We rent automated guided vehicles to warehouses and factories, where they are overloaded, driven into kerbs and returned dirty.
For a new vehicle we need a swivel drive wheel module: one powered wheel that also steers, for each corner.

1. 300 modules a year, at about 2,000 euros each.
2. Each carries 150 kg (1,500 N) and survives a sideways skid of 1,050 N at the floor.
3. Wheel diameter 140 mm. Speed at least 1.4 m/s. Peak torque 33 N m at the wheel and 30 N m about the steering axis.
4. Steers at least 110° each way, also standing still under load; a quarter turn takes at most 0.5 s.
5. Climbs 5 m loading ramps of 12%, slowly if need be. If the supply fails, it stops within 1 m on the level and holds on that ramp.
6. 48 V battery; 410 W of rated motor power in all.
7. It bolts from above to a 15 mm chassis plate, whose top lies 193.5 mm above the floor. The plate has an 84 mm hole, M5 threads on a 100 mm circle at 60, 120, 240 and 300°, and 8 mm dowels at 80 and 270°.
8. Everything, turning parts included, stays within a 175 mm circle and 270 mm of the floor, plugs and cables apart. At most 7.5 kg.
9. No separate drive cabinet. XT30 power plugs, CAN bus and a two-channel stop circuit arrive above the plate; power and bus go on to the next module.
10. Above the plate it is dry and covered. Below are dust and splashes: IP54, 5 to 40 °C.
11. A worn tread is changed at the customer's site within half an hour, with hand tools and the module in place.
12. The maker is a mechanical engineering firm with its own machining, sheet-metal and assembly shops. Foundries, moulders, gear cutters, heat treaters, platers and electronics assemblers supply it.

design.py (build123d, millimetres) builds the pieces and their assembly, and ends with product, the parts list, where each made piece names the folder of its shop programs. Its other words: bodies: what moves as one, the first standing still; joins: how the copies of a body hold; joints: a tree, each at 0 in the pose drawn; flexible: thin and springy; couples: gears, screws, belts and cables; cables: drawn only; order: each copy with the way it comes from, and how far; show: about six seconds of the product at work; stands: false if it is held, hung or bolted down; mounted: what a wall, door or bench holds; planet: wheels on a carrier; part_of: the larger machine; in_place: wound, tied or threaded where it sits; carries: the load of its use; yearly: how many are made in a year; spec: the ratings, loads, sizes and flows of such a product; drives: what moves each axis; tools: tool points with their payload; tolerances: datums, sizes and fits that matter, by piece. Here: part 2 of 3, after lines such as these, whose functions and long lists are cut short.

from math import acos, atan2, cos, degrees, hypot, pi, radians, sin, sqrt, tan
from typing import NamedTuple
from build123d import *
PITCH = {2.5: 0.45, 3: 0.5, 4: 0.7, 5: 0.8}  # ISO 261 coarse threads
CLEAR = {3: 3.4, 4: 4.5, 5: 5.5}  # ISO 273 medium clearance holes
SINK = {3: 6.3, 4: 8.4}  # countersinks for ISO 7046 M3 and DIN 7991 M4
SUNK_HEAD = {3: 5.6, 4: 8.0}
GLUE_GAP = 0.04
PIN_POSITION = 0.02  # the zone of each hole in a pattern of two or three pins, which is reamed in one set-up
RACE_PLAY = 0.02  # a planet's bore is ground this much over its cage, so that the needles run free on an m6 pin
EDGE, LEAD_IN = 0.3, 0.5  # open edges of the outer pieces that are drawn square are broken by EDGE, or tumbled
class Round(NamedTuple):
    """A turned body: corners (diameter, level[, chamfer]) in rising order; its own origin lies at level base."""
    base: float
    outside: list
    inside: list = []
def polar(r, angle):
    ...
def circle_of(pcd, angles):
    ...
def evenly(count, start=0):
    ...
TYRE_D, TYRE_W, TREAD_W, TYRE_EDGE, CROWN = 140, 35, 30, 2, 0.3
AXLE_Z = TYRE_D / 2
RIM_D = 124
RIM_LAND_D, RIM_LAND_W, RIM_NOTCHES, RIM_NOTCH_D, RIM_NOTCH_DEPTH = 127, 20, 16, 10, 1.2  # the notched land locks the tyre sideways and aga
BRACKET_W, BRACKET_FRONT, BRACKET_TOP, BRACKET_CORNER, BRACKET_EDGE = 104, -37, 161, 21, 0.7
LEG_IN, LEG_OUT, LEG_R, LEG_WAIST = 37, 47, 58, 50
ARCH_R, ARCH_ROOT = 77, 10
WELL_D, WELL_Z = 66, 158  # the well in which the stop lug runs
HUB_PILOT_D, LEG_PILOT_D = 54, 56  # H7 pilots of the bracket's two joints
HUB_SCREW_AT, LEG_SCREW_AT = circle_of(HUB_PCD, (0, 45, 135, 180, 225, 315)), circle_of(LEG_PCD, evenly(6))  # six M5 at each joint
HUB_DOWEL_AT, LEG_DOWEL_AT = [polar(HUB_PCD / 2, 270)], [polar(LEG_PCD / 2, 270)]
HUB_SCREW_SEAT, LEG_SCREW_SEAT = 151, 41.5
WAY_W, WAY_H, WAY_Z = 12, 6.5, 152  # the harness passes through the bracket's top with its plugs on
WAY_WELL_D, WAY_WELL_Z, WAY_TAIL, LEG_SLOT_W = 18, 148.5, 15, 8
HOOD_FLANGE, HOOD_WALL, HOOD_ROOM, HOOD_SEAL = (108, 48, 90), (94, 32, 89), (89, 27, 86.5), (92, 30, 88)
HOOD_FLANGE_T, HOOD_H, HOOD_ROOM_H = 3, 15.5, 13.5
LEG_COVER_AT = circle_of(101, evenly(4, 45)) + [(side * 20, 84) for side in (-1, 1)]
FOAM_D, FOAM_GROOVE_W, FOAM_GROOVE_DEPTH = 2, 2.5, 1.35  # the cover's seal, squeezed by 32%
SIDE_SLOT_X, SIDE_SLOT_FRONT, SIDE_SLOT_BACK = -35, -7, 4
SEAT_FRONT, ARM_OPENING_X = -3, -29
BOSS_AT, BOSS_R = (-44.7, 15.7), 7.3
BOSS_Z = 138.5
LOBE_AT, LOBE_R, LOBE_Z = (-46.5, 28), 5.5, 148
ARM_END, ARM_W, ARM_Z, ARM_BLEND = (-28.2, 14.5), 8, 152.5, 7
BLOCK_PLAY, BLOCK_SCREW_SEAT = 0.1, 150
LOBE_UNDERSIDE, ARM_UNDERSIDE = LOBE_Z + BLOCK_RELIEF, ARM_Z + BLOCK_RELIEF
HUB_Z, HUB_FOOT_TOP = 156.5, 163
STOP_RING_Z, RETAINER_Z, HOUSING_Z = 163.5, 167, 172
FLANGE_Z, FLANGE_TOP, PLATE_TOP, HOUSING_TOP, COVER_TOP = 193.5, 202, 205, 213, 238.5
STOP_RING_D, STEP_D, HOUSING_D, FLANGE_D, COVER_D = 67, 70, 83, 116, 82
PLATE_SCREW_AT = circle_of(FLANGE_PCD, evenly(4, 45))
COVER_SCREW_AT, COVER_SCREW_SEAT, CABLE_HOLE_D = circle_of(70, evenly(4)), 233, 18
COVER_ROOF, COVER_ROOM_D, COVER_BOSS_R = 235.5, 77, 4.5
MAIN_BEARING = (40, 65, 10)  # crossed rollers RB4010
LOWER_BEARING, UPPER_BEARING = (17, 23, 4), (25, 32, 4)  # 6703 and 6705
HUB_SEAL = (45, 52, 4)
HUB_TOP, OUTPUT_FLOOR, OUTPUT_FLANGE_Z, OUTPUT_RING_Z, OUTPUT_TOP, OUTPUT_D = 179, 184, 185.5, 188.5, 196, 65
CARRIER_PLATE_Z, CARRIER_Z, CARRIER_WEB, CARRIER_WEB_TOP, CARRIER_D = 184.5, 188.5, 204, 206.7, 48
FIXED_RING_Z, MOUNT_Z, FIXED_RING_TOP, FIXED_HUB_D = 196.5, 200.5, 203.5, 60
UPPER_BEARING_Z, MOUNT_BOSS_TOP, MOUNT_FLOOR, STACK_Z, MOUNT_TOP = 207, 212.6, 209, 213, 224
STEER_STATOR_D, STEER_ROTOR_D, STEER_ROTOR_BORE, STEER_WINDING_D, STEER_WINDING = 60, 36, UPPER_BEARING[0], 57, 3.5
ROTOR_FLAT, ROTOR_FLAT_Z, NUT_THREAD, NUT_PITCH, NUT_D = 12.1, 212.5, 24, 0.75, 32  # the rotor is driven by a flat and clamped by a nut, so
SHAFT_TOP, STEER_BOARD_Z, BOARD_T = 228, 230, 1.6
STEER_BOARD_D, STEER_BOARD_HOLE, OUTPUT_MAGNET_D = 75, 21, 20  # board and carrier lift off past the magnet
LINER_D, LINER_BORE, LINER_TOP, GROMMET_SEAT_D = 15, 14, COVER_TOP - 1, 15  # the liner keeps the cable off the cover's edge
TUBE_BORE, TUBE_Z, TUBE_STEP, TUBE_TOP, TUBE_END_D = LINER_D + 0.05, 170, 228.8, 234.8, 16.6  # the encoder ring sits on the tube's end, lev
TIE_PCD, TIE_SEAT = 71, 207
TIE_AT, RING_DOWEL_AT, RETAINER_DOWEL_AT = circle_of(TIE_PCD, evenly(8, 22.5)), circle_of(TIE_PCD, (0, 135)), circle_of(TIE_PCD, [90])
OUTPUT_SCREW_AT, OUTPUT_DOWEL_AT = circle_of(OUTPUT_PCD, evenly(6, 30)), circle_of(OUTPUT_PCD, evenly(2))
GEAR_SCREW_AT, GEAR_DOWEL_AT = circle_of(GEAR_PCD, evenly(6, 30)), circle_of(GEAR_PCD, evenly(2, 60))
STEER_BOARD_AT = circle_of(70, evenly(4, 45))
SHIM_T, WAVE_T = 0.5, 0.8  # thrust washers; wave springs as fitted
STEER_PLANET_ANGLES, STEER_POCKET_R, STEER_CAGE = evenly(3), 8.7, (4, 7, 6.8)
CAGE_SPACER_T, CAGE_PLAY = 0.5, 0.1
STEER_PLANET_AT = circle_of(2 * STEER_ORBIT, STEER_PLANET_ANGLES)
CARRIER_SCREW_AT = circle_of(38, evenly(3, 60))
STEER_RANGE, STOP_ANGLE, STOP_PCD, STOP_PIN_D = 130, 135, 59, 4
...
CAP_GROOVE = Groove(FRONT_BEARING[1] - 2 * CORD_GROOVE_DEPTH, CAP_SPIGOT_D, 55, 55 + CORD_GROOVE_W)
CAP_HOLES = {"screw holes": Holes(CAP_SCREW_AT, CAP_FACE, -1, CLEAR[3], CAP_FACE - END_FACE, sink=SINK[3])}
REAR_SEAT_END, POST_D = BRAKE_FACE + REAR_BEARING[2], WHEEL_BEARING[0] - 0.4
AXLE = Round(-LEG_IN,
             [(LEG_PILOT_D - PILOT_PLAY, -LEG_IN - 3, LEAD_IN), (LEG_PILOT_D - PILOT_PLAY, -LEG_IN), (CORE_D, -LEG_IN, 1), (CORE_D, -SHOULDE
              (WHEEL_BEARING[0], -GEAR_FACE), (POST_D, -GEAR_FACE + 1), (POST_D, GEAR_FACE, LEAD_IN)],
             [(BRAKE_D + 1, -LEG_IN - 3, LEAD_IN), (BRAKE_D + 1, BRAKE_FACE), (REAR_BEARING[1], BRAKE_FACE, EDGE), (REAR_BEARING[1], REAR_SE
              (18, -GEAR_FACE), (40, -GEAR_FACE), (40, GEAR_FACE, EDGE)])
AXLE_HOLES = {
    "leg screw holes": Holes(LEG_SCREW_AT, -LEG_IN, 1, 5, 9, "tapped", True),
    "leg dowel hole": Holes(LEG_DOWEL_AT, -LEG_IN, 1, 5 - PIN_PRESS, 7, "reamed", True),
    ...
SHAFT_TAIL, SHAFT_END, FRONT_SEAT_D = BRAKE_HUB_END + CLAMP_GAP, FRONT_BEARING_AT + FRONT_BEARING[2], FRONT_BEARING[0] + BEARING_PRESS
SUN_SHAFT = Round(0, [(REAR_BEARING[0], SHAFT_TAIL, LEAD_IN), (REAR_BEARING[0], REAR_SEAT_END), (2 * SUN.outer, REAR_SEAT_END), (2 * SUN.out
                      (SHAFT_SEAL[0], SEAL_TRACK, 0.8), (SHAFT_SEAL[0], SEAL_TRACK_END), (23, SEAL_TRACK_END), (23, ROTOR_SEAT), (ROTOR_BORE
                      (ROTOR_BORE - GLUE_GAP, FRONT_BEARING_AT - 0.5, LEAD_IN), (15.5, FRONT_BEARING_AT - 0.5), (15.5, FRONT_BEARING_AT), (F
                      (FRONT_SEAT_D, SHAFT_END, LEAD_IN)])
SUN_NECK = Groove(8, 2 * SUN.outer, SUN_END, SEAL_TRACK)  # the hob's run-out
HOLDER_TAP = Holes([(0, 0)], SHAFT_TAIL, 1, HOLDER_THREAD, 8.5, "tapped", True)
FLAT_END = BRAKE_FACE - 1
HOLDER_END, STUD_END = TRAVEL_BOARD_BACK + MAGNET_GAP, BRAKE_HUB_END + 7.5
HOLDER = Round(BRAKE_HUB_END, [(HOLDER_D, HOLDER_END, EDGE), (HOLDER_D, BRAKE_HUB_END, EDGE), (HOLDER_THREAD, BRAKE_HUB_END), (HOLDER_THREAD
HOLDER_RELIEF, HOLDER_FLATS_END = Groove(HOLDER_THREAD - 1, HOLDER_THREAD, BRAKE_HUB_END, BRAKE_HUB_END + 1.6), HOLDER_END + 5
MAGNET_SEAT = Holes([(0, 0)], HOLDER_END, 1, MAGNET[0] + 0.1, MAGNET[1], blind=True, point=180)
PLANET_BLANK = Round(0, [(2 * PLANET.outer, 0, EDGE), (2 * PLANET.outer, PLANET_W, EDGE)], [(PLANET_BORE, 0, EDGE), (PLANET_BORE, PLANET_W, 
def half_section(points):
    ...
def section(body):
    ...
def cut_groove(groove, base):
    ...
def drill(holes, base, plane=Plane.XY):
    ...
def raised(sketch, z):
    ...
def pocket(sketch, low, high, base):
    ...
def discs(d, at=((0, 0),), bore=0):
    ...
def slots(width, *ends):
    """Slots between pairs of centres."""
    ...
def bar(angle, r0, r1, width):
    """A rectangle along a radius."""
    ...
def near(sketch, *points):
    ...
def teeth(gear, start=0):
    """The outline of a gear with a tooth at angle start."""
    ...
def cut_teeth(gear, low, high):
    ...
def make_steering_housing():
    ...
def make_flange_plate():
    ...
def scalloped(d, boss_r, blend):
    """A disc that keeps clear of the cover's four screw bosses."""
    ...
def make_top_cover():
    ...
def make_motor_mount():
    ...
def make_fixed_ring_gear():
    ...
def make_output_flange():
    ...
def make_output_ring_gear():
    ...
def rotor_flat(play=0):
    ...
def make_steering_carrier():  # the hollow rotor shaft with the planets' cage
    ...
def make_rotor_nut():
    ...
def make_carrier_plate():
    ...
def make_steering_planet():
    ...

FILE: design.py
def make_output_hub():
    with BuildPart() as part:
        revolve(section(HUB), Axis.Z)
        drill(HUB_HOLES, HUB.base)
    return part.part


def make_cable_tube():
    with BuildPart() as part:
        revolve(section(TUBE), Axis.Z)
    return part.part


def make_bearing_retainer():
    with BuildPart() as part:
        revolve(section(RETAINER), Axis.Z)
        cut_groove(RETAINER_GROOVE, RETAINER.base)
        drill(RETAINER_HOLES, RETAINER.base)
    return part.part


def stop_lug():
    """A part of a ring; each end is hollowed to the stop block's arm, so that the two meet on a face."""
    with BuildSketch() as sketch:
        add(discs(LUG_D + 2, bore=LUG_BORE - 2))
        Polygon((0, 0), polar(LUG_D, LUG_ANGLE - LUG_SPAN / 2), polar(LUG_D, LUG_ANGLE + LUG_SPAN / 2), align=None, mode=Mode.INTERSECT)
        for side in (-1, 1):
            add(slots(ARM_W, ((BOSS_AT[0], ARM_END[1]), ARM_END)), rotation=side * STOP_ANGLE, mode=Mode.SUBTRACT)
    return sketch.sketch


def make_stop_ring():
    with BuildPart() as part:
        revolve(section(STOP_RING), Axis.Z)
        with BuildSketch() as waste:
            Circle(STOP_RING_D / 2 + 1)
            add(stop_lug(), mode=Mode.SUBTRACT)
        pocket(waste.sketch, LUG_Z, STOP_RING_Z, STOP_RING.base)
        drill(STOP_RING_HOLES, STOP_RING.base)
    return part.part


def steering_board_outline():
    with BuildSketch() as sketch:
        add(scalloped(STEER_BOARD_D, COVER_BOSS_R + 0.8, 3.5))
        Circle(STEER_BOARD_HOLE / 2, mode=Mode.SUBTRACT)
    return sketch.sketch


BOARD_HOLE_D = 2.7


def make_steering_board():
    with BuildPart() as part:
        extrude(steering_board_outline(), BOARD_T)
        pocket(discs(BOARD_HOLE_D, STEER_BOARD_AT), 0, BOARD_T, 0)
        pocket(discs(POWER_PIN_HOLE, [(x + side * POWER_PITCH / 2, y) for x, y, _ in POWER_SOCKETS for side in (-1, 1)]), 0, BOARD_T, 0)
    return part.part


# ---------------------------------------------------------------- bracket; its origin lies on the axle
def leg_outline():
    """Seen from the motor's side: straight flanks that blend into a round end."""
    x, top = BRACKET_W / 2, BRACKET_TOP - AXLE_Z
    rise = sqrt((LEG_R + LEG_WAIST) ** 2 - (x + LEG_WAIST) ** 2)
    tx, tz = (v * LEG_R / (LEG_R + LEG_WAIST) for v in (x + LEG_WAIST, rise))
    with BuildSketch() as sketch:
        with BuildLine():
            Polyline((-x, rise), (-x, top), (x, top), (x, rise))
            RadiusArc((x, rise), (tx, tz), -LEG_WAIST)
            ThreePointArc((tx, tz), (0, -LEG_R), (-tx, tz))
            RadiusArc((-tx, tz), (-x, rise), -LEG_WAIST)
        make_face()
    return sketch.sketch


def bracket_plan():
    with BuildSketch() as sketch:
        with Locations((0, BRACKET_FRONT)):
            Rectangle(BRACKET_W, LEG_OUT - BRACKET_FRONT, align=(Align.CENTER, Align.MIN))
        fillet(sketch.vertices().group_by(Axis.Y)[0], BRACKET_CORNER)
    return sketch.sketch


def block_outline(arm=True, play=0):
    (bx, by), (lx, ly), (ax, ay) = BOSS_AT, LOBE_AT, ARM_END
    with BuildSketch() as sketch:
        with Locations(BOSS_AT):
            Circle(BOSS_R + play)
        add(slots(2 * (LOBE_R + play), ((lx, by), LOBE_AT)))
        if arm:
            add(slots(ARM_W + 2 * play, ((bx, ay), ARM_END)))
            knee = (lx + LOBE_R + play, ay + ARM_W / 2 + play)
            with Locations(knee):
                Rectangle(ARM_BLEND - play, ARM_BLEND - play, align=Align.MIN)
            with Locations((lx + LOBE_R + ARM_BLEND, ay + ARM_W / 2 + ARM_BLEND)):
                Circle(ARM_BLEND - play, mode=Mode.SUBTRACT)
    return sketch.sketch


def side_opening(x, front, back, corner):
    """A pocket that opens through the bracket's left side."""
    with BuildSketch() as sketch:
        with Locations((x, front)):
            Rectangle(BRACKET_W / 2 + x + 8, back - front, align=(Align.MAX, Align.MIN))
        if corner:
            fillet(sketch.vertices().group_by(Axis.X)[-1], corner)
    return sketch.sketch


def block_seats():
    """The stop block's three steps in the bracket, each with its floor."""
    with BuildSketch() as boss:
        add(discs(2 * (BOSS_R + BLOCK_PLAY), [BOSS_AT]))
        add(side_opening(BOSS_AT[0] + BOSS_R + BLOCK_PLAY, SEAT_FRONT, BOSS_AT[1], 0))
        add(side_opening(BOSS_AT[0], 0, BOSS_AT[1] + 3.5, 0))
    with BuildSketch() as lobe:
        add([boss.sketch, block_outline(False, BLOCK_PLAY), side_opening(LOBE_AT[0], 0, LOBE_AT[1] + 2.5, 0)])
    with BuildSketch() as arm:
        add([lobe.sketch, block_outline(True, BLOCK_PLAY), side_opening(ARM_OPENING_X, SEAT_FRONT, ARM_END[1], 4)])
    return [(arm.sketch, ARM_Z), (lobe.sketch, LOBE_Z), (boss.sketch, BOSS_Z)]


def side_slot():
    return side_opening(SIDE_SLOT_X, SIDE_SLOT_FRONT, SIDE_SLOT_BACK, 4)


def way_well():
    """The well under the hub, with a tail in which a plug turns into the way."""
    with BuildSketch() as sketch:
        Circle(WAY_WELL_D / 2)
        add(slots(WAY_W, ((0, 0), (0, WAY_TAIL))))
    return sketch.sketch


def harness_way():
    return slots(WAY_H, [(side * (WAY_W - WAY_H) / 2, WAY_Z - AXLE_Z) for side in (-1, 1)])


def leg_slot():
    """Open to the pilot, so that the motor's leads go in with their plugs on."""
    return slots(LEG_SLOT_W, (polar(LEG_PILOT_D / 2 - 3, LEAD_ANGLE), polar(POST_R, LEAD_ANGLE)))


def hood_outline(size, blend=6, corner=4):
    """A disc with a tongue that reaches up over the harness."""
    d, width, top = size
    with BuildSketch() as sketch:
        Circle(d / 2)
        Rectangle(width, top, align=(Align.CENTER, Align.MIN))
        fillet(sketch.vertices().group_by(Axis.Y)[-1], corner)
        fillet([v for v in sketch.vertices() if v.Y > 1 and abs(hypot(v.X, v.Y) - d / 2) < 1e-3], blend)
    return sketch.sketch


def leg_seal_line():
    return hood_outline(HOOD_SEAL, 7, 5.5)


def leg_seal_groove():
    with BuildSketch() as sketch:
        offset(leg_seal_line(), FOAM_GROOVE_W / 2)
        offset(leg_seal_line(), -FOAM_GROOVE_W / 2, mode=Mode.SUBTRACT)
    return sketch.sketch


def make_bracket():
    with BuildPart() as part:
        extrude(raised(bracket_plan(), BRACKET_TOP - AXLE_Z), -(BRACKET_TOP - AXLE_Z + LEG_R + 1))
        chamfer(part.edges().group_by(Axis.Z)[-1], BRACKET_EDGE)
        with BuildSketch() as foot:
            add(leg_outline())
            with Locations((0, ARCH_R / 2)):
                Rectangle(2 * LEG_R + 2, BRACKET_TOP, align=(Align.CENTER, Align.MIN), mode=Mode.SUBTRACT)
        extrude(Plane.XZ.offset(-LEG_OUT) * foot.sketch, LEG_T, dir=(0, -1, 0))
        with BuildSketch() as waste:
            with Locations((0, ARCH_R / 2)):
                Rectangle(2 * LEG_R + 4, 2 * ARCH_R, align=(Align.CENTER, Align.MAX))
            add(leg_outline(), mode=Mode.SUBTRACT)
        extrude(Plane.XZ * waste.sketch, BRACKET_W, both=True, mode=Mode.SUBTRACT)
        with BuildSketch() as arch:
            with Locations((0, LEG_IN)):
                Rectangle(ARCH_R, BRACKET_W, align=(Align.MIN, Align.MAX))
            fillet(near(arch, (ARCH_R, LEG_IN)), ARCH_ROOT)
        revolve(arch.sketch, Axis.Y, mode=Mode.SUBTRACT)
        for seat, floor in [(discs(WELL_D), WELL_Z), (discs(HUB_PILOT_D), HUB_Z), (way_well(), WAY_WELL_Z), *block_seats(), (side_slot(), AXLE_Z + ARCH_R / 2)]:
            pocket(seat, floor, BRACKET_TOP, AXLE_Z)
        drill(BRACKET_TOP_HOLES, AXLE_Z)
        pocket(discs(HUB_SCREW_BORE_D, HUB_SCREW_AT), TYRE_D, HUB_SCREW_SEAT, AXLE_Z)
        for way, floor in [(discs(LEG_PILOT_D), LEG_IN), (leg_slot(), LEG_IN), (harness_way(), WAY_TAIL), (leg_seal_groove(), LEG_OUT - FOAM_GROOVE_DEPTH)]:
            extrude(Plane.XZ.offset(-LEG_OUT) * way, LEG_OUT - floor, dir=(0, -1, 0), mode=Mode.SUBTRACT)
        drill(BRACKET_BACK_HOLES, 0, Plane.XZ)
    return part.part


def make_stop_block():
    """Its origin lies on the steering axis, level with its top face."""
    with BuildPart() as part:
        extrude(block_outline(), ARM_UNDERSIDE - BRACKET_TOP)
        chamfer(part.edges().group_by(Axis.Z)[-1], EDGE)
        for step, low in ((block_outline(False), LOBE_UNDERSIDE), (discs(2 * BOSS_R, [BOSS_AT]), BOSS_Z)):
            extrude(raised(step, low - BRACKET_TOP), ARM_UNDERSIDE - low, dir=(0, 0, 1))
        drill(BLOCK_HOLES, BRACKET_TOP)
    return part.part


def hood_wall():
    return hood_outline(HOOD_WALL, corner=6.5)


def hood_room():
    return hood_outline(HOOD_ROOM, 8.5, 4.2)


def make_leg_cover():  # it lies on the leg with z = 0
    with BuildPart() as part:
        extrude(hood_outline(HOOD_FLANGE), HOOD_FLANGE_T)
        extrude(hood_wall(), HOOD_H)
        chamfer(part.edges().group_by(Axis.Z)[-1], BRACKET_EDGE)
        pocket(hood_room(), 0, HOOD_ROOM_H, 0)
        drill(LEG_COVER_HOLES, 0)
    return part.part


# ---------------------------------------------------------------- wheel drive
def axle_pockets():
    """Each runs straight out through the rim, so that the posts end in blunt corners."""
    return slots(2 * POCKET_R, *zip(PLANET_AT, circle_of(2 * POST_R, PLANET_ANGLES)))

def make_axle_carrier():  # the fixed planet carrier, which is also the wheel's axle
    with BuildPart() as part:
        revolve(section(AXLE), Axis.Z)
        pocket(axle_pockets(), -GEAR_FACE, GEAR_FACE, AXLE.base)
        drill(AXLE_HOLES, AXLE.base)
    return part.part


def lead_slot():
    return slots(LEAD_WAY_D, (polar(LEAD_SLOT_R, LEAD_ANGLE), polar(POST_R, LEAD_ANGLE)))


def make_motor_housing():
    with BuildPart() as part:
        revolve(section(MOTOR_HOUSING), Axis.Z)
        pocket(discs(MOTOR_TROUGH[1], bore=MOTOR_TROUGH[0]), MOTOR_FLOOR, STACK, MOTOR_HOUSING.base)
        pocket(lead_slot(), GEAR_FACE, LEAD_SLOT_END, MOTOR_HOUSING.base)
        drill(MOTOR_HOUSING_HOLES, MOTOR_HOUSING.base)
    return part.part


def make_sun_shaft():
    with BuildPart() as part:
        revolve(section(SUN_SHAFT), Axis.Z)
        cut_groove(SUN_NECK, 0)
        cut_teeth(SUN, REAR_SEAT_END, SUN_END)
        pocket(bar(0, SHAFT_FLAT, REAR_BEARING[0], REAR_BEARING[0]), SHAFT_TAIL, FLAT_END, 0)
        drill({"holder's thread": HOLDER_TAP}, 0)
    return part.part


def holder_hexagon():
    with BuildSketch() as sketch:
        RegularPolygon(HOLDER_FLATS / 2, 6, major_radius=False)
    return sketch.sketch


def make_magnet_holder():  # it also clamps the brake's hub on the shaft
    with BuildPart() as part:
        revolve(section(HOLDER), Axis.Z)
        cut_groove(HOLDER_RELIEF, HOLDER.base)
        with BuildSketch() as waste:
            Circle(HOLDER_D)
            add(holder_hexagon(), mode=Mode.SUBTRACT)
        pocket(waste.sketch, HOLDER_END, HOLDER_FLATS_END, HOLDER.base)
        drill({"magnet seat": MAGNET_SEAT}, HOLDER.base)
    return part.part


def make_travel_planet():
    with BuildPart() as part:
        revolve(section(PLANET_BLANK), Axis.Z)
        cut_teeth(PLANET, 0, PLANET_W)
    return part.part


WHEEL_GAP_ANGLE = 180 / WHEEL_TEETH.teeth


def make_wheel_hub():
    with BuildPart() as part:
        revolve(section(WHEEL_HUB), Axis.Z)
        cut_groove(WHEEL_HUB_WAIST, 0)
        drill(WHEEL_HUB_HOLES, 0)
        pocket(teeth(WHEEL_TEETH._replace(inner=WHEEL_TEETH.inner - 0.05), WHEEL_GAP_ANGLE), -GEAR_FACE, GEAR_FACE, 0)
    return part.part


def rim_notches():
    return discs(RIM_NOTCH_D, circle_of(RIM_LAND_D + RIM_NOTCH_D - 2 * RIM_NOTCH_DEPTH, evenly(RIM_NOTCHES)))


def make_rim():  # its outside is masked from anodising, then blasted and primed for the tyre
    with BuildPart() as part:
        revolve(section(RIM), Axis.Z)
        pocket(rim_notches(), -RIM_LAND_W / 2, RIM_LAND_W / 2, 0)
        drill(RIM_HOLES, 0)
    return part.part


def make_tyre():
    r, shoulder, bore, land = TYRE_D / 2, TYRE_D / 2 - CROWN, RIM_D / 2, RIM_D / 2 + LEAD_IN
    with BuildPart() as part:
        with BuildSketch(Plane.XZ) as sketch:
            with BuildLine():
                Polyline((shoulder, -TREAD_W / 2), (land, -TYRE_W / 2), (bore, -TYRE_W / 2), (bore, TYRE_W / 2), (land, TYRE_W / 2), (shoulder, TREAD_W / 2))
                ThreePointArc((shoulder, TREAD_W / 2), (r, 0), (shoulder, -TREAD_W / 2))
            make_face()
            fillet(sketch.vertices().group_by(Axis.X)[-1], TYRE_EDGE)
        revolve(axis=Axis.Z)
        add(make_rim(), mode=Mode.SUBTRACT)
    return part.part


def make_wheel_ring():
    with BuildPart() as part:
        revolve(section(WHEEL_RING), Axis.Z)
        drill(WHEEL_RING_HOLES, WHEEL_RING.base)
    return part.part


def make_end_cover():
    with BuildPart() as part:
        revolve(section(END_COVER), Axis.Z)
        cut_groove(END_GROOVE, END_COVER.base)
        drill(END_COVER_HOLES, END_COVER.base)
    return part.part


def make_cap():
    with BuildPart() as part:
        revolve(section(CAP), Axis.Z)
        cut_groove(CAP_GROOVE, CAP.base)
        drill(CAP_HOLES, CAP.base)
    return part.part


def on_board(x, y):
    """The travel board lies turned over, so its x runs against the wheel's."""
    return -x, y


def travel_board_outline():
    x, low, high = BOARD_NOTCH
    with BuildSketch() as sketch:
        Circle(TRAVEL_BOARD_D / 2)
        with Locations(on_board(x, low)):
            RectangleRounded(TRAVEL_BOARD_D / 2, high - low, 2, align=Align.MIN, mode=Mode.SUBTRACT)
    return sketch.sketch


def socket_pins(socket, ways, pitch):
    x, y, turn = socket
    return [on_board(x + dx, y + dy) for dx, dy in (polar((k - (ways - 1) / 2) * pitch, turn) for k in range(ways))]


def make_travel_board():
    with BuildPart() as part:
        extrude(travel_board_outline(), BOARD_T)
        pocket(discs(BOARD_HOLE_D, [on_board(*p) for p in TRAVEL_BOARD_AT]), 0, BOARD_T, 0)
        pocket(discs(ANGLED_PIN_HOLE, socket_pins(HARNESS_SOCKET, 2, POWER_PITCH) + socket_pins(TRAVEL_MOTOR_SOCKET, 3, PHASE_PIN_PITCH)), 0, BOARD_T, 0)
    return part.part


# ---------------------------------------------------------------- bought parts
def make_turned(outside, inside=()):
    with BuildPart() as part:
        revolve(section(Round(0, outside, list(inside))), Axis.Z)
    return part.part


def make_ring(bore, d, height, edge=0):
    return make_turned([(d, 0, edge), (d, height, edge)], [(bore, 0, edge), (bore, height, edge)] if bore else [])


def make_pin(d, length):
    return make_ring(0, d, length, d / 10)


def make_screw(d, length, head_d, head_h, key, dome=0):
    """ISO 4762, or with a dome ISO 7380; the origin lies under the head."""
    with BuildPart() as part:
        revolve(section(Round(0, [(d, -length, 0.12 * d), (d, 0), (head_d, 0), (head_d, head_h)])), Axis.Z)
        top = part.edges().group_by(Axis.Z)[-1]
        fillet(top, dome) if dome else chamfer(top, head_h / 10)
        with BuildSketch(Plane.XY.offset(head_h)):
            RegularPolygon(key / 2, 6, major_radius=False)
        extrude(amount=-0.55 * head_h, mode=Mode.SUBTRACT)
    return part.part


def make_cap_screw(d, length):
    head_d, key = {2.5: (4.5, 2), 3: (5.5, 2.5), 4: (7, 3), 5: (8.5, 4)}[d]
    return make_screw(d, length, head_d, d, key)


def make_sunk_screw(d, length):
    """M3: ISO 7046 with a cross recess; M4: DIN 7991 with a hexagon socket. The origin lies in the countersink's mouth."""
    head, top = SUNK_HEAD[d], (SUNK_HEAD[d] - SINK[d]) / 2
    with BuildPart() as part:
        revolve(section(Round(0, [(d, top - length, 0.12 * d), (d, top - (head - d) / 2), (head, top)])), Axis.Z)
        with BuildSketch(Plane.XY.offset(top)):
            if d == 3:
                Rectangle(3, 0.6)
                Rectangle(0.6, 3)
            else:
                RegularPolygon(1.25, 6, major_radius=False)
        extrude(amount=-0.4 * d, mode=Mode.SUBTRACT)
    return part.part


def race_d(size):
    return size[0] + 0.32 * (size[1] - size[0])


def make_inner_ring(size):
    bore, _, width = size
    return make_turned([(race_d(size), 0), (race_d(size), width)], [(bore, 0, EDGE), (bore, width, EDGE)])


def make_outer_ring(size):
    """With its seals, which lie a little under its faces."""
    bore, d, width = size
    lip, land = race_d(size) + 0.1, d - 0.3 * (d - bore)
    return make_turned([(d, 0, EDGE), (d, width, EDGE)], [(land, 0), (land, 0.3), (lip, 0.3), (lip, width - 0.3), (land, width - 0.3), (land, width)])


def make_lip_seal(size):
    """As it is sold, before lip and rubber case are squeezed; its open side looks toward -z."""
    bore, d, width = size[0] - 0.5, size[1] + 0.25, size[2]
    with BuildPart() as part:
        revolve(half_section([(x / 2, z) for x, z in [(d, 0), (d, width - LEAD_IN), (d - 1, width), (bore + 1.5, width), (bore, 1), (bore + 1.5, 0.3),
                                                      (bore + 3.2, width - 1.2), (d - 2, width - 1.2), (d - 2, 0)]]), Axis.Z)
    return part.part


def make_wave_washer(bore, d):
    """Drawn a little into both its seats, which lie on z = 0 and WAVE_T."""
    strip, into, wave = 0.25, 0.15, (bore + d) / 4
    crest = [(x, (WAVE_T + 2 * into - strip) * (1 + cos(2 * pi * x / wave)) / 2 - into) for x in (k * wave / 8 for k in range(-10, 11))]
    with BuildPart() as part:
        with BuildSketch(Plane.XZ):
            with BuildLine():
                low, high = Spline(*crest), Spline(*[(x, z + strip) for x, z in crest])
                for end in (0, 1):
                    Line(low @ end, high @ end)
            make_face()
        extrude(amount=d, both=True)
        extrude(discs(d, bore=bore), 2 * WAVE_T, both=True, mode=Mode.INTERSECT)
    return part.part


def make_leg_seal():
    """Foam cord, laid in its groove, whose floor is z = 0."""
    path = raised(leg_seal_line(), FOAM_D / 2).wire()
    with BuildPart() as part:
        with BuildSketch(Plane(path @ 0, z_dir=path % 0)):
            Circle(FOAM_D / 2)
        sweep(path=path)
    return part.part


def make_thermal_pad():
    with BuildPart() as part:
        extrude(travel_board_outline(), PAD_T)
        pocket(discs(LEG_PILOT_D), 0, PAD_T, 0)
        pocket(discs(BOARD_HOLE_D, [on_board(*p) for p in TRAVEL_BOARD_AT]), 0, PAD_T, 0)
    return part.part


def o_ring_bore(groove):
    return int(groove.d)


def make_o_ring(groove):
    with BuildPart() as part:
        Torus((o_ring_bore(groove) + CORD) / 2, CORD / 2)
    return part.part


def make_stator(d, rotor_d, stack, winding_d, below, above):
    """A potted stator; the stack stands on z = 0."""
    bore = rotor_d + 1
    with BuildPart() as part:
        revolve(section(Round(0, [(winding_d, -below, 1), (winding_d, 0), (d, 0, LEAD_IN), (d, stack), (winding_d, stack), (winding_d, stack + above, 1)],
                              [(bore + 2, -below, 1), (bore + 2, 0), (bore, 0), (bore, stack), (bore + 2, stack), (bore + 2, stack + above, 1)])), Axis.Z)
    return part.part


def make_rotor(bore, d, length, poles, flat=None):
    with BuildPart() as part:
        revolve(section(Round(0, [(d, 0), (d, length)], [(bore, 0, EDGE), (bore, length, EDGE)])), Axis.Z)
        if flat:
            extrude(flat & discs(bore + 2 * EDGE), length)
        with BuildSketch():
            with PolarLocations(d / 2, poles):
                Rectangle(4, 1)
        extrude(amount=length, mode=Mode.SUBTRACT)
    return part.part


def make_brake_body():
    """Its mounting face lies on z = 0, its coil toward -z."""
    with BuildPart() as part:
        revolve(section(Round(0, [(BRAKE_D, -BRAKE_L, LEAD_IN), (BRAKE_D, 0, LEAD_IN)], [(14, -BRAKE_L), (14, -4.2), (35, -4.2), (35, -2), (17, -2), (17, 0)])), Axis.Z)
        pocket(discs(CLEAR[3], BRAKE_SCREW_AT), -BRAKE_L, 0, 0)
    return part.part


def make_brake_disc():
    length = BRAKE_FACE - BRAKE_HUB_END
    with BuildPart() as part:
        revolve(section(Round(0, [(12, -length), (12, -4.1), (34, -4.1), (34, -2.1), (12, -2.1), (12, 0)])), Axis.Z)
        with BuildSketch() as bore:
            Circle(REAR_BEARING[0] / 2 + 0.01)
            add(bar(0, SHAFT_FLAT + 0.02, REAR_BEARING[0], REAR_BEARING[0]), mode=Mode.SUBTRACT)
        pocket(bore.sketch, -length, 0, 0)
        pocket(discs(REAR_BEARING[0] + 0.02), FLAT_END - BRAKE_FACE - 0.5, 0, 0)
    return part.part


def make_power_socket():
    """XT30: 10.2 x 5.2, keyed by one round end, pins 5 apart."""
    with BuildPart() as part:
        with BuildSketch() as shell:
            Rectangle(10.2, 5.2)
            fillet(shell.vertices().group_by(Axis.X)[-1], 2.4)
        extrude(amount=SOCKET_H)
        with BuildSketch(Plane.XY.offset(SOCKET_H)) as mouth:
            Rectangle(8.8, 3.8)
            fillet(mouth.vertices().group_by(Axis.X)[-1], 1.7)
        extrude(amount=-6, mode=Mode.SUBTRACT)
        pins = [(side * POWER_PITCH / 2, 0) for side in (-1, 1)]
        extrude(raised(discs(2, pins), SOCKET_H - 6), 5)
        extrude(discs(POWER_PIN_HOLE - 0.3, pins), -BOARD_T - 0.8)
    return part.part


def make_signal_socket(ways, pitch, length, width, height):
    """A shrouded header that opens upward, with a keying slot in its front wall."""
    with BuildPart() as part:
        Box(length, width, height, align=(Align.CENTER, Align.CENTER, Align.MIN))
        with BuildSketch(Plane.XY.offset(height)):
            Rectangle(length - 1.4, width - 1.4)
            Rectangle(length / 4, width, align=(Align.CENTER, Align.MAX))
            with GridLocations(pitch, 0, ways, 1):
                Rectangle(0.5, 0.5, mode=Mode.SUBTRACT)
        extrude(amount=-3, mode=Mode.SUBTRACT)
    return part.part


FLAT_SOCKET_DEPTH, FLAT_SOCKET_H = 8, 2
ANGLED_SOCKET_L, ANGLED_SOCKET_H, SIDE_SOCKET_L, SIDE_SOCKET_H = 23, 5.2, 5.5, 4.25  # from the origin to the plug's back


def make_angled_socket(ways, pitch, width):
    """XT30PW or MR30PW, lying on the board with its plug in it and keyed by one round side; the leads leave toward +y."""
    with BuildPart() as part:
        with BuildSketch(Plane.XZ.offset(1.5)) as shell:
            Rectangle(width, ANGLED_SOCKET_H, align=(Align.CENTER, Align.MIN))
            fillet(shell.vertices().group_by(Axis.X)[-1], 2.4)
        extrude(amount=-1.5 - ANGLED_SOCKET_L)
        extrude(raised(discs(ANGLED_PIN_HOLE - 0.3, [((k - (ways - 1) / 2) * pitch, 0) for k in range(ways)]), ANGLED_SOCKET_H / 2), -ANGLED_SOCKET_H / 2 - BOARD_T - 0.8)
    return part.part


def make_side_socket(ways):
    """JST GH, side entry, with its latching plug in it; the leads leave toward +y."""
    width = 1.25 * (ways - 1) + 4.5
    with BuildPart() as part:
        with Locations((0, 0.4)):
            Box(width, 4, SIDE_SOCKET_H, align=(Align.CENTER, Align.CENTER, Align.MIN))
        with Locations((0, 0, 0.4)):
            Box(width - 2, SIDE_SOCKET_L, SIDE_SOCKET_H - 0.8, align=(Align.CENTER, Align.MIN, Align.MIN))
    return part.part


def make_flat_socket(ways):
    """Pico-Lock, 2 mm pitch, with its keyed plug in it; the leads leave toward +y."""
    with BuildPart() as part:
        with Locations((0, -1)):
            Box(2 * ways + 5, FLAT_SOCKET_DEPTH - 2, FLAT_SOCKET_H, align=(Align.CENTER, Align.CENTER, Align.MIN))
        with Locations((0, 0, 0.2)):
            Box(2 * ways + 1, FLAT_SOCKET_DEPTH, FLAT_SOCKET_H - 0.2, align=(Align.CENTER, Align.CENTER, Align.MIN))
    return part.part


# ---------------------------------------------------------------- places
ON_AXLE = Location((0, 0, AXLE_Z), (90, 0, 0))  # the wheel drive's levels run toward -y
STEER_BOARD_TOP = STEER_BOARD_Z + BOARD_T
CAGE_SPACER_Z = PLANET_Z + STEER_CAGE[2] + 2 * CAGE_PLAY
GROMMET_Z, GROMMET_L, CABLE_D = 161, 8, 10


def upright(level, at=(0, 0), turn=0, flip=False):
    return Location((*at, level), (0, 0, turn)) * Location((0, 0, 0), (0, 180 * flip, 0))


def axial(level, at=(0, 0), turn=0, flip=False):
    return ON_AXLE * upright(level, at, turn, flip)


def on_travel_board(socket):
    return axial(TRAVEL_BOARD_FACE, socket[:2], socket[2], True)


def middle(groove):
    return (groove.low + groove.high) / 2


if __name__ == "__main__":
    steering_planet, travel_planet, wheel_ring = make_steering_planet(), make_travel_planet(), make_wheel_ring()
    steering_cage, travel_cage = (make_ring(bore + RACE_PLAY, d, width, EDGE) for bore, d, width in (STEER_CAGE, CAGE))
    steering_shim, travel_shim, cage_spacer = make_ring(4.1, 10, SHIM_T), make_ring(8.1, 14, SHIM_T), make_ring(4.1, 6, CAGE_SPACER_T)
    wheel_inner, wheel_outer, wheel_seal = make_inner_ring(WHEEL_BEARING), make_outer_ring(WHEEL_BEARING), make_lip_seal(WHEEL_SEAL)
    m3x8_sunk, m4x20_sunk, m3x10_sunk = make_sunk_screw(3, 8), make_sunk_screw(4, 20), make_sunk_screw(3, 10)
    m3x6_sunk, m4x12_sunk, m3x8_button = make_sunk_screw(3, 6), make_sunk_screw(4, 12), make_screw(3, 8, 5.7, 1.65, 2, dome=1.4)
    cap_screw = {size: make_cap_screw(*size) for size in [(2.5, 8), (2.5, 12), (3, 8), (3, 16), (3, 30), (4, 16), (4, 30), (5, 12), (5, 14)]}
    pin = {size: make_pin(*size) for size in [(3, 8), (3, 12), (3, 16), (4, 8), (4, 10), (4, 22), (5, 12), (8, 22)]}
    spacer, flush = make_ring(BOARD_HOLE_D, 5, STEER_BOARD_Z - MOUNT_TOP), (SINK[3] - SUNK_HEAD[3]) / 2
    power_socket, bus_socket = make_power_socket(), make_signal_socket(4, 1.25, 8.25, 4.25, 4.3)
    assembly = Compound(children=[
        upright(HOUSING.base) * make_steering_housing(),  # Steering housing-1
        upright(FLANGE_TOP) * make_flange_plate(),  # Flange plate-1
        *[upright(PLATE_TOP, p) * m3x8_sunk for p in PLATE_SCREW_AT],  # Plate screw
        upright(COVER.base) * make_top_cover(),  # Top cover-1
        *[upright(COVER_SCREW_SEAT, p) * cap_screw[3, 16] for p in COVER_SCREW_AT],  # Cover screw
        upright(RETAINER.base) * make_bearing_retainer(),  # Bearing retainer-1
        upright(middle(RETAINER_GROOVE)) * make_o_ring(RETAINER_GROOVE),  # Retainer O-ring-1
        upright(STOP_RING.base) * make_stop_ring(),  # Stop ring-1
        *[upright(STOP_RING_Z - flush, p, flip=True) * m3x8_sunk for p in STOP_RING_SCREW_AT],  # Stop ring screw
        *[upright(STOP_RING_Z, p) * pin[4, 8] for p in STOP_PIN_AT],  # Stop pin
        upright(RETAINER_TOP - 4, RETAINER_DOWEL_AT[0]) * pin[3, 8],  # Retainer dowel-1
        upright(RETAINER_Z + HUB_SEAL[2], flip=True) * make_lip_seal(HUB_SEAL),  # Hub seal-1
        upright(HOUSING_Z) * make_outer_ring(MAIN_BEARING),  # Main bearing outer ring-1
        upright(HOUSING_Z) * make_inner_ring(MAIN_BEARING),  # Main bearing inner ring-1
        upright(HUB.base) * make_output_hub(),  # Output hub-1
        upright(TUBE.base) * make_cable_tube(),  # Cable tube-1
        upright(GROMMET_Z) * make_ring(CABLE_D, GROMMET_SEAT_D + 1, GROMMET_L, 1),  # Cable grommet-1
        upright(TUBE_Z) * make_ring(LINER_BORE, LINER_D, LINER_TOP - TUBE_Z),  # Cable liner-1
        upright(OUTPUT_FLANGE.base) * make_output_flange(),  # Output flange-1
        upright(OUTPUT_RING.base) * make_output_ring_gear(),  # Output ring gear-1
        *[upright(OUTPUT_FLANGE_Z - flush, p, flip=True) * m3x8_sunk for p in GEAR_SCREW_AT],  # Gear screw
        *[upright(OUTPUT_FLANGE_Z, p) * pin[3, 8] for p in GEAR_DOWEL_AT],  # Gear dowel
        *[upright(OUTPUT_FLOOR, p) * m4x12_sunk for p in OUTPUT_SCREW_AT],  # Output screw
        *[upright(HUB_TOP - 5.5, p) * pin[4, 10] for p in OUTPUT_DOWEL_AT],  # Output dowel
        upright(FIXED_RING.base) * make_fixed_ring_gear(),  # Fixed ring gear-1
        *[upright(FIXED_RING_Z - 4, p) * pin[3, 12] for p in RING_DOWEL_AT],  # Ring dowel
        upright(CARRIER.base) * make_steering_carrier(),  # Steering carrier-1
        upright(CARRIER_PLATE.base) * make_carrier_plate(),  # Carrier plate-1
        *[upright(CARRIER_PLATE_Z, p, flip=True) * m3x10_sunk for p in CARRIER_SCREW_AT],  # Carrier screw
        *[upright(CARRIER_WEB_TOP - 22, p) * pin[4, 22] for p in STEER_PLANET_AT],  # Steering planet pin
        *[upright(PLANET_Z, p, a) * steering_planet for p, a in zip(STEER_PLANET_AT, STEER_PLANET_ANGLES)],  # Steering planet
        *[upright(z, p) * steering_cage for z in (PLANET_Z + CAGE_PLAY, CAGE_SPACER_Z + CAGE_SPACER_T + CAGE_PLAY) for p in STEER_PLANET_AT],  # Steering needle cage
        *[upright(CAGE_SPACER_Z, p) * cage_spacer for p in STEER_PLANET_AT],  # Cage spacer
        *[upright(z, p) * steering_shim for z in (CARRIER_Z, CARRIER_WEB - SHIM_T) for p in STEER_PLANET_AT],  # Steering thrust washer
        upright(CARRIER_PLATE_Z) * make_inner_ring(LOWER_BEARING),  # Lower bearing inner ring-1
        upright(CARRIER_PLATE_Z) * make_outer_ring(LOWER_BEARING),  # Lower bearing outer ring-1
        upright(UPPER_BEARING_Z) * make_inner_ring(UPPER_BEARING),  # Upper bearing inner ring-1
        upright(UPPER_BEARING_Z) * make_outer_ring(UPPER_BEARING),  # Upper bearing outer ring-1
        upright(UPPER_SEAT_TOP - WAVE_T) * make_wave_washer(28.5, 31.4),  # Steering wave washer-1

        upright(MOUNT.base) * make_motor_mount(),  # Motor mount-1
        upright(middle(MOUNT_GROOVE)) * make_o_ring(MOUNT_GROOVE),  # Mount O-ring-1
        *[upright(TIE_SEAT, p) * cap_screw[3, 30] for p in TIE_AT],  # Tie screw
        upright(STACK_Z) * make_stator(STEER_STATOR_D, STEER_ROTOR_D, MOUNT_TOP - STACK_Z, STEER_WINDING_D, STEER_WINDING, STEER_WINDING),  # Steering stator-1
        upright(STACK_Z) * make_rotor(STEER_ROTOR_BORE, STEER_ROTOR_D, MOUNT_TOP - STACK_Z, 14, rotor_flat(0.02)),  # Steering rotor-1
        upright(UPPER_BEARING_TOP) * make_ring(STEER_ROTOR_BORE, 27.5, STACK_Z - UPPER_BEARING_TOP),  # Rotor spacer-1
        upright(ROTOR_NUT.base) * make_rotor_nut(),  # Rotor nut-1
        upright(TUBE_STEP) * make_ring(TUBE_END_D, OUTPUT_MAGNET_D, TUBE_TOP - TUBE_STEP),  # Output encoder ring-1
        *[upright(MOUNT_TOP, p) * spacer for p in STEER_BOARD_AT],  # Board post
        upright(STEER_BOARD_Z) * make_steering_board(),  # Steering board-1
        *[upright(STEER_BOARD_TOP, p) * cap_screw[2.5, 12] for p in STEER_BOARD_AT],  # Steering board screw
        *[upright(STEER_BOARD_TOP, (x, y), a) * power_socket for x, y, a in POWER_SOCKETS],  # Power socket
        *[upright(STEER_BOARD_TOP, (x, y), a) * bus_socket for x, y, a in BUS_SOCKETS],  # Bus socket
        upright(STEER_BOARD_TOP, SERVICE_SOCKET[:2]) * make_signal_socket(4, 2, 9.9, 4.5, SOCKET_H),  # Service socket-1
        upright(STEER_BOARD_Z, STEER_MOTOR_SOCKET[:2], STEER_MOTOR_SOCKET[2], True) * make_flat_socket(8),  # Steering motor socket-1
        upright(STEER_BOARD_Z, HALL_SOCKET[:2], HALL_SOCKET[2], True) * make_flat_socket(6),  # Hall socket-1
        upright(AXLE_Z) * make_bracket(),  # Bracket-1
        *[upright(HUB_SCREW_SEAT, p, flip=True) * cap_screw[5, 14] for p in HUB_SCREW_AT],  # Hub screw
        upright(HUB_Z - 5, HUB_DOWEL_AT[0]) * pin[4, 10],  # Hub dowel-1
        upright(BRACKET_TOP) * make_stop_block(),  # Stop block-1
        upright(BLOCK_SCREW_SEAT, BOSS_AT) * cap_screw[4, 16],  # Block screw-1
        upright(LOBE_Z - 5, LOBE_AT) * pin[3, 16],  # Block dowel-1
        axial(FOAM_GROOVE_DEPTH - LEG_OUT, flip=True) * make_leg_seal(),  # Leg seal-1
        axial(-LEG_OUT, flip=True) * make_leg_cover(),  # Leg cover-1
        *[axial(-LEG_OUT - HOOD_FLANGE_T, p, flip=True) * m3x8_button for p in LEG_COVER_AT],  # Leg cover screw
        axial(AXLE.base) * make_axle_carrier(),  # Axle carrier-1
        *[axial(-LEG_SCREW_SEAT, p, flip=True) * cap_screw[5, 12] for p in LEG_SCREW_AT],  # Axle screw
        axial(-LEG_IN - 5, LEG_DOWEL_AT[0]) * pin[5, 12],  # Axle dowel-1
        *[axial(CORE_SCREW_SEAT, p, flip=True) * cap_screw[4, 30] for p in CORE_SCREW_AT],  # Core screw
        *[axial(-11, p) * pin[8, 22] for p in PLANET_AT],  # Travel planet pin
        *[axial(SHIM_T - GEAR_FACE, p, a + 180 / PLANET.teeth) * travel_planet for p, a in zip(PLANET_AT, PLANET_ANGLES)],  # Travel planet
        *[axial(SHIM_T - GEAR_FACE, p) * travel_cage for p in PLANET_AT],  # Travel needle cage
        *[axial(s, p) * travel_shim for s in (-GEAR_FACE, GEAR_FACE - SHIM_T) for p in PLANET_AT],  # Travel thrust washer
        *[axial(s) * wheel_inner for s in (-SHOULDER, GEAR_FACE)],  # Wheel bearing inner ring
        *[axial(s) * wheel_outer for s in (-SHOULDER, GEAR_FACE)],  # Wheel bearing outer ring
        axial(SHOULDER) * make_ring(WHEEL_BEARING[0] + 0.1, CORE_D, SHIM_T),  # Bearing shim-1
        axial(0) * make_wheel_hub(),  # Wheel hub-1
        axial(0) * make_rim(),  # Rim-1
        axial(0) * make_tyre(),  # Tyre-1
        *[axial(side * WHEEL_RING.base, flip=side < 0) * wheel_ring for side in (-1, 1)],  # Wheel ring
        *[axial(side * (SEAL_SEAT - WHEEL_SEAL[2]), flip=side < 0) * wheel_seal for side in (-1, 1)],  # Wheel seal
        *[axial(side * RING_FACE, p, flip=side < 0) * m4x20_sunk for side in (-1, 1) for p in RING_SCREW_AT],  # Ring screw
        axial(MOTOR_HOUSING.base) * make_motor_housing(),  # Motor housing-1
        axial(SHAFT_SEAL_AT) * make_lip_seal(SHAFT_SEAL),  # Shaft seal-1
        axial(-LEG_IN, polar(POST_R, LEAD_ANGLE)) * make_ring(LEAD_WAY_D - 0.6, LEAD_WAY_D - GLUE_GAP, LEG_IN + GEAR_FACE),  # Cable sleeve-1
        axial(STACK) * make_stator(STATOR_D, ROTOR_D, STACK_END - STACK, WINDING_D, STACK - WINDING, WINDING_END - STACK_END),  # Travel stator-1
        axial(ROTOR_SEAT) * make_rotor(ROTOR_BORE, ROTOR_D, ROTOR_END - ROTOR_SEAT, 10),  # Travel rotor-1
        axial(0) * make_sun_shaft(),  # Sun shaft-1
        axial(HOLDER.base) * make_magnet_holder(),  # Magnet holder-1
        axial(HOLDER_END) * make_ring(0, *MAGNET),  # Encoder magnet-1
        axial(FRONT_BEARING_AT) * make_inner_ring(FRONT_BEARING),  # Front bearing inner ring-1
        axial(FRONT_BEARING_AT) * make_outer_ring(FRONT_BEARING),  # Front bearing outer ring-1
        axial(CAP_INSIDE - WAVE_T) * make_wave_washer(19.5, 23.4),  # Travel wave washer-1
        axial(BRAKE_FACE) * make_inner_ring(REAR_BEARING),  # Rear bearing inner ring-1
        axial(BRAKE_FACE) * make_outer_ring(REAR_BEARING),  # Rear bearing outer ring-1
        axial(BRAKE_FACE) * make_brake_body(),  # Brake body-1
        axial(BRAKE_FACE) * make_brake_disc(),  # Brake disc-1
        *[axial(BRAKE_FACE - BRAKE_L, p, flip=True) * cap_screw[3, 30] for p in BRAKE_SCREW_AT],  # Brake screw
        axial(END_COVER.base) * make_end_cover(),  # End cover-1
        axial(middle(END_GROOVE)) * make_o_ring(END_GROOVE),  # End O-ring-1
        *[axial(END_FACE, p) * cap_screw[3, 8] for p in END_SCREW_AT],  # End screw
        axial(-LEG_OUT, flip=True) * make_thermal_pad(),  # Thermal pad-1
        axial(TRAVEL_BOARD_BACK, flip=True) * make_travel_board(),  # Travel board-1
        *[axial(TRAVEL_BOARD_FACE, p, flip=True) * cap_screw[2.5, 8] for p in TRAVEL_BOARD_AT],  # Travel board screw
        on_travel_board(HARNESS_SOCKET) * make_angled_socket(2, POWER_PITCH, 10.2),  # Harness socket-1
        on_travel_board(SIGNAL_SOCKET) * make_side_socket(6),  # Signal socket-1
        on_travel_board(TRAVEL_MOTOR_SOCKET) * make_angled_socket(3, PHASE_PIN_PITCH, 12),  # Travel motor socket-1
        on_travel_board(THERMISTOR_SOCKET) * make_side_socket(2),  # Thermistor socket-1
        on_travel_board(BRAKE_SOCKET) * make_flat_socket(2),  # Brake socket-1
        axial(CAP.base) * make_cap(),  # Cap-1
        axial(middle(CAP_GROOVE)) * make_o_ring(CAP_GROOVE),  # Cap O-ring-1
        *[axial(CAP_FACE, p) * m3x6_sunk for p in CAP_SCREW_AT],  # Cap screw
    ])


# ---------------------------------------------------------------- the product
def copies(name, count, first=1):
    return [f"{name}-{k}" for k in range(first, first + count)]


def ones(*names):
    return [f"{name}-1" for name in names]


def made(folder, material, finish, **more):
    return {"folder": folder, "material": material, "finish": finish, **more}


def thread(male, d, pitch, low, high, base):
    return [{"male": male, "d": d, "pitch": pitch, "from": [0, 0, low - base], "to": [0, 0, high - base]}]


def pin_patterns(body, holes, *names):
    """The drawing's size and position for each hole of these patterns of pins."""
    return {"general": "ISO 2768-mK", "features": [{"at": [x, y, h.level + h.way * h.depth / 2 - body.base], "d": h.d, "size": "H7", "position": PIN_POSITION}
                                                   for h in map(holes.get, names) for x, y in h.at]}


def sunk_screw(d, length):
    top = (SUNK_HEAD[d] - SINK[d]) / 2
    name = f"ISO 7046 cross-recess countersunk screw M3 x {length}" if d == 3 else f"DIN 7991 countersunk socket screw M4 x {length}"
    return {"bought": name, "material": "steel", "finish": BLACK_STEEL,
            "threads": [{"male": True, "d": d, "pitch": PITCH[d], "from": [0, 0, top - (SUNK_HEAD[d] - d) / 2], "to": [0, 0, top - length]}]}


def unit(name, grams, finish="steel", material="steel"):
    return {"bought": name, "grams": grams, "finish": finish, "material": material}


def standard(name, finish=None):
    return {"bought": name, "finish": finish or BLACK_STEEL}


def put(names, way, travel=40):
    return {"put": [names] if isinstance(names, str) else names, "from": way, "travel": travel}


def bearing(name, number=1):
    return [f"{name} inner ring-{number}", f"{name} outer ring-{number}"]


def in_wheel(x, y, level):
    return [x, -level, AXLE_Z + y]


ALU, HARD_ALU, ALLOY_STEEL, GEAR_STEEL = "aluminium 6061-T6", "aluminium 7075-T6", "alloy steel 42CrMo4", "case-hardening steel 16MnCr5"
BLACK, BLACK_STEEL = "#2e2f31 anodised aluminium", "blackened steel"
UP, DOWN, FRONT, BACK = [0, 0, 1], [0, 0, -1], [0, -1, 0], [0, 1, 0]
STEER_RPM, TRAVEL_RPM = 3000, 2000
STEER_MOTOR = f"frameless servo motor 60 x 18, 48 V, 140 W, 0.45 N m, {STEER_RPM} rpm, with three Hall sensors and thermistor"
TRAVEL_MOTOR = f"frameless servo motor 68 x 35, 48 V, 270 W, 1.3 N m, {TRAVEL_RPM} rpm, with thermistor"
BRAKE = "spring-applied brake 52 x 26, 48 V, 7 W, 2 N m"
MAIN, WHEEL = "crossed-roller bearing RB4010 UU, 40 x 65 x 10", "ball bearing 6815-2RS C3, 75 x 95 x 10"
LOWER, UPPER = "ball bearing 6703-2RS, 17 x 23 x 4", "ball bearing 6705-2RS, 25 x 32 x 4"

# The harness: the jacket ends in the grommet, and two power cores and a six-core run on side by side
BEND, CABLE_BEND, CABLE_LEAN, CABLE_TAIL = 9.5, 30, 56, 18
CABLE_KNEE = (-CABLE_BEND * (1 - cos(radians(CABLE_LEAN))), 246 + CABLE_BEND * sin(radians(CABLE_LEAN)))
CABLE_WAY = [-sin(radians(CABLE_LEAN)), 0, cos(radians(CABLE_LEAN))]
ANGLED_LEVEL, SIDE_LEVEL, FLAT_LEVEL = TRAVEL_BOARD_FACE - ANGLED_SOCKET_H / 2, TRAVEL_BOARD_FACE - SIDE_SOCKET_H / 2, TRAVEL_BOARD_FACE - FLAT_SOCKET_H / 2 - 0.3
RIGHT = [1, 0, 0]


def lead(body, d, finish, way):
    return {"d": d, "finish": finish, "through": [[body, point, heading] for point, heading in way]}


def plug_back(socket, length, across=0):
    x, y, turn = socket
    return tuple(Vector(x, y) + Vector(across, length).rotate(Axis.Z, turn))[:2]


def core(x, d, finish, plug, level):
    """From the grommet through the bracket's top, and down under the leg cover to its plug."""
    return lead("yoke", d, finish, [([x, 0, WAY_Z + BEND], DOWN), ([x, BEND, WAY_Z], BACK), ([x, -level - BEND, WAY_Z], BACK), ([x, -level, WAY_Z - BEND], DOWN),
                                    (in_wheel(*plug, level), DOWN)])


def winding_lead(d, finish, place, plug, level, heading):
    """From the travel motor's rear winding through the post, at this place in the sleeve, and over to its plug."""
    (x0, y0), (x, y) = (tuple(Vector(polar(r, LEAD_ANGLE)) + Vector(place))[:2] for r in (LEAD_SLOT_R - 0.2, POST_R))
    out, bend = polar(1.3, LEAD_ANGLE), 8
    over = (x + bend, (2 * y + plug[1]) / 3) if heading == RIGHT else (x, y + bend)
    return lead("yoke", d, finish, [(in_wheel(x0, y0, WINDING + 0.5), [out[0], 1, out[1]]), (in_wheel(x, y, GEAR_FACE), BACK), (in_wheel(x, y, level + bend), BACK),
                                    (in_wheel(*over, level), heading if heading != RIGHT else [1, 0, (plug[1] - y) / 8]), (in_wheel(*plug, level), heading)])


def brake_lead():
    x, y, bend = -23, -7.8, 4.8
    return lead("yoke", 1.5, "blue plastic", [(in_wheel(x, y, BRAKE_FACE - BRAKE_L), BACK), (in_wheel(x, y, FLAT_LEVEL + bend), BACK),
                                              (in_wheel(*plug_back(BRAKE_SOCKET, FLAT_SOCKET_DEPTH / 2), FLAT_LEVEL), UP)])


def steering_lead(angle, k, finish):
    """From the steering motor's upper winding to a socket under the board; the thermistor's pair runs with the middle phase."""
    def at(r, across, z):
        return [*tuple(Vector(r, across + 4 * k).rotate(Axis.Z, angle))[:2], z]

    return lead("frame", 1.2, finish, [(at(STEER_WINDING_D / 2 - 2, -5, MOUNT_TOP + 1.5), [*polar(1, angle), 0]), (at(33, -2.5, MOUNT_TOP + 3.3), [*polar(1, angle + 90), 0.5]),
                                       (at(STEER_SOCKET_R + FLAT_SOCKET_DEPTH / 2, 0, STEER_BOARD_Z - FLAT_SOCKET_H / 2), [*polar(-1, angle), 0])])


TRAVEL_SOCKETS = ("Harness socket", "Signal socket", "Travel motor socket", "Thermistor socket", "Brake socket")
PHASES = [(-1, "yellow plastic"), (0, "green plastic"), (1, "white plastic")]
STEER_PLANETS, TRAVEL_PLANETS = [f"steering planet {k}" for k in (1, 2, 3)], [f"travel planet {k}" for k in (1, 2, 3)]

product = {
    "name": "AGV swivel drive wheel module",
    "yearly": 300,
    "part_of": "automated guided vehicle",
    "stands": False,
    "mounted": ones("Steering housing", "Flange plate"),
    "pieces": {
        "Steering housing": made("steering_housing", ALU, BLACK),
        "Flange plate": made("flange_plate", ALU, BLACK),
        "Top cover": made("top_cover", ALU, BLACK),
        "Bearing retainer": made("bearing_retainer", ALU, BLACK),
        "Stop ring": made("stop_ring", HARD_ALU, BLACK),
        "Output hub": made("output_hub", ALLOY_STEEL, BLACK_STEEL),
        "Cable tube": made("cable_tube", "mild steel S235", BLACK_STEEL),
        "Output flange": made("output_flange", ALLOY_STEEL, "steel"),
        "Output ring gear": made("output_ring_gear", ALLOY_STEEL, "steel"),
        "Fixed ring gear": made("fixed_ring_gear", ALLOY_STEEL, "steel"),
        "Steering carrier": made("steering_carrier", HARD_ALU, "aluminium", threads=thread(True, NUT_THREAD, NUT_PITCH, CARRIER_RELIEF.high, SHAFT_TOP, CARRIER.base)),
        "Rotor nut": made("rotor_nut", ALLOY_STEEL, BLACK_STEEL, threads=thread(False, NUT_THREAD, NUT_PITCH, MOUNT_TOP, SHAFT_TOP, ROTOR_NUT.base)),
        "Carrier plate": made("carrier_plate", HARD_ALU, "aluminium"),
        "Steering planet": made("steering_planet", GEAR_STEEL, "steel"),
        "Motor mount": made("motor_mount", ALU, "aluminium"),
        "Steering board": made("steering_board", "FR4", "#15181a plastic"),
        "Bracket": made("bracket", ALU, BLACK),
        "Stop block": made("stop_block", HARD_ALU, BLACK),
        "Leg cover": made("leg_cover", ALU, BLACK),
        "Axle carrier": made("axle_carrier", ALLOY_STEEL, BLACK_STEEL),
        "Travel planet": made("travel_planet", GEAR_STEEL, "steel"),
        "Sun shaft": made("sun_shaft", GEAR_STEEL, "steel", threads=thread(False, HOLDER_THREAD, PITCH[HOLDER_THREAD], SHAFT_TAIL, SHAFT_TAIL + HOLDER_TAP.depth, 0)),
        "Magnet holder": made("magnet_holder", HARD_ALU, "aluminium", threads=thread(True, HOLDER_THREAD, PITCH[HOLDER_THREAD], HOLDER_RELIEF.high, STUD_END, HOLDER.base)),
        "Wheel hub": made("wheel_hub", ALLOY_STEEL, BLACK_STEEL),
        "Rim": made("rim", ALU, BLACK),
        "Tyre": made("tyre", "rubber", "#f59433 plastic"),  # cross-linked polyurethane of 90 Shore A, bonded to the primed rim; pressed instead of cast
        "Wheel ring": made("wheel_ring", ALU, BLACK),
        "Motor housing": made("motor_housing", ALU, BLACK),
        "End cover": made("end_cover", ALU, BLACK),
        "Cap": made("cap", ALU, BLACK),
        "Travel board": made("travel_board", "FR4", "green plastic"),
        "Steering stator": unit(STEER_MOTOR, 135, "copper"),
        "Steering rotor": unit(STEER_MOTOR, 42),
        "Travel stator": unit(TRAVEL_MOTOR, 430, "copper"),
        "Travel rotor": unit(TRAVEL_MOTOR, 160),
        "Brake body": unit(BRAKE, 310),
        "Brake disc": unit(BRAKE, 12),
        "Main bearing inner ring": unit(MAIN, 50),
        "Main bearing outer ring": unit(MAIN, 110),
        "Wheel bearing inner ring": unit(WHEEL, 55),
        "Wheel bearing outer ring": unit(WHEEL, 95),
        "Lower bearing inner ring": unit(LOWER, 1.5),
        "Lower bearing outer ring": unit(LOWER, 2.5),
        "Upper bearing inner ring": unit(UPPER, 2.5),
        "Upper bearing outer ring": unit(UPPER, 4.5),
        "Front bearing inner ring": {"bought": "BEARING 6901"},
        "Front bearing outer ring": {"bought": "BEARING 6901"},
        "Rear bearing inner ring": {"bought": "BEARING 608"},
        "Rear bearing outer ring": {"bought": "BEARING 608"},
        "Steering needle cage": unit("needle roller cage K4x7x7", 0.5),
        "Travel needle cage": unit("needle roller cage K8x11x10", 1.7),
        "Steering thrust washer": unit("hardened shim washer 4 x 10 x 0.5", 0.26),
        "Cage spacer": unit("hardened shim washer 4 x 6 x 0.5", 0.06),
        "Travel thrust washer": unit("DIN 988 hardened shim washer 8 x 14 x 0.5", 0.4),
        "Steering wave washer": {**unit("bearing preload wave washer for a 32 mm bore, 2 mm free", 0.3, material="spring steel"), "flexible": True},
        "Travel wave washer": {**unit("bearing preload wave washer for a 24 mm bore, 2 mm free", 0.3, material="spring steel"), "flexible": True},
        "Steering planet pin": unit("ISO 8734 hardened dowel pin 4 x 22", 2.2),
        "Travel planet pin": unit("ISO 8734 hardened dowel pin 8 x 22", 8.6),
        "Stop pin": unit("ISO 8734 hardened dowel pin 4 x 8", 0.8, BLACK_STEEL),
        "Hub seal": unit("radial shaft seal 45 x 52 x 4, NBR", 4, "black rubber", "rubber NBR"),
        "Wheel seal": unit("radial shaft seal 80 x 90 x 5, NBR", 12, "black rubber", "rubber NBR"),
        "Shaft seal": unit("radial shaft seal 14 x 24 x 5, FKM", 3, "black rubber", "rubber FKM"),
        "Mount O-ring": standard(f"ORING {o_ring_bore(MOUNT_GROOVE)}x{CORD}", "black rubber"),
        "Retainer O-ring": standard(f"ORING {o_ring_bore(RETAINER_GROOVE)}x{CORD}", "black rubber"),
        "End O-ring": standard(f"ORING {o_ring_bore(END_GROOVE)}x{CORD}", "black rubber"),
        "Cap O-ring": standard(f"ORING {o_ring_bore(CAP_GROOVE)}x{CORD}", "black rubber"),
        "Cable grommet": unit("strain-relief grommet for a 10 mm cable in a 15 mm bore", 1, "black rubber", "rubber NBR"),
        "Leg seal": unit("closed-cell EPDM foam cord, 2 mm, cut to length", 0.6, "black rubber", "foam"),
        "Cable sleeve": unit("PVC cable sleeve for 105 C, 6 mm, cut to length", 0.3, "black plastic", "PVC"),
        "Cable liner": unit("polyamide tube 15 x 14 as a cable bush, cut to length", 1.8, "black plastic", "PA6"),
        "Output encoder ring": unit("two-pole magnetic encoder ring 16.6 x 20 x 6, N42H", 4.4, "black plastic", "neodymium"),
        "Encoder magnet": {"bought": "MAGNET 6x2.5"},  # magnetised across its diameter
        "Rotor spacer": unit("precision spacer ring 25 x 27.5 x 2", 1.6),
        "Bearing shim": unit("laminated shim ring 75 x 80 x 0.5, peeled in steps of 0.025", 2.4),
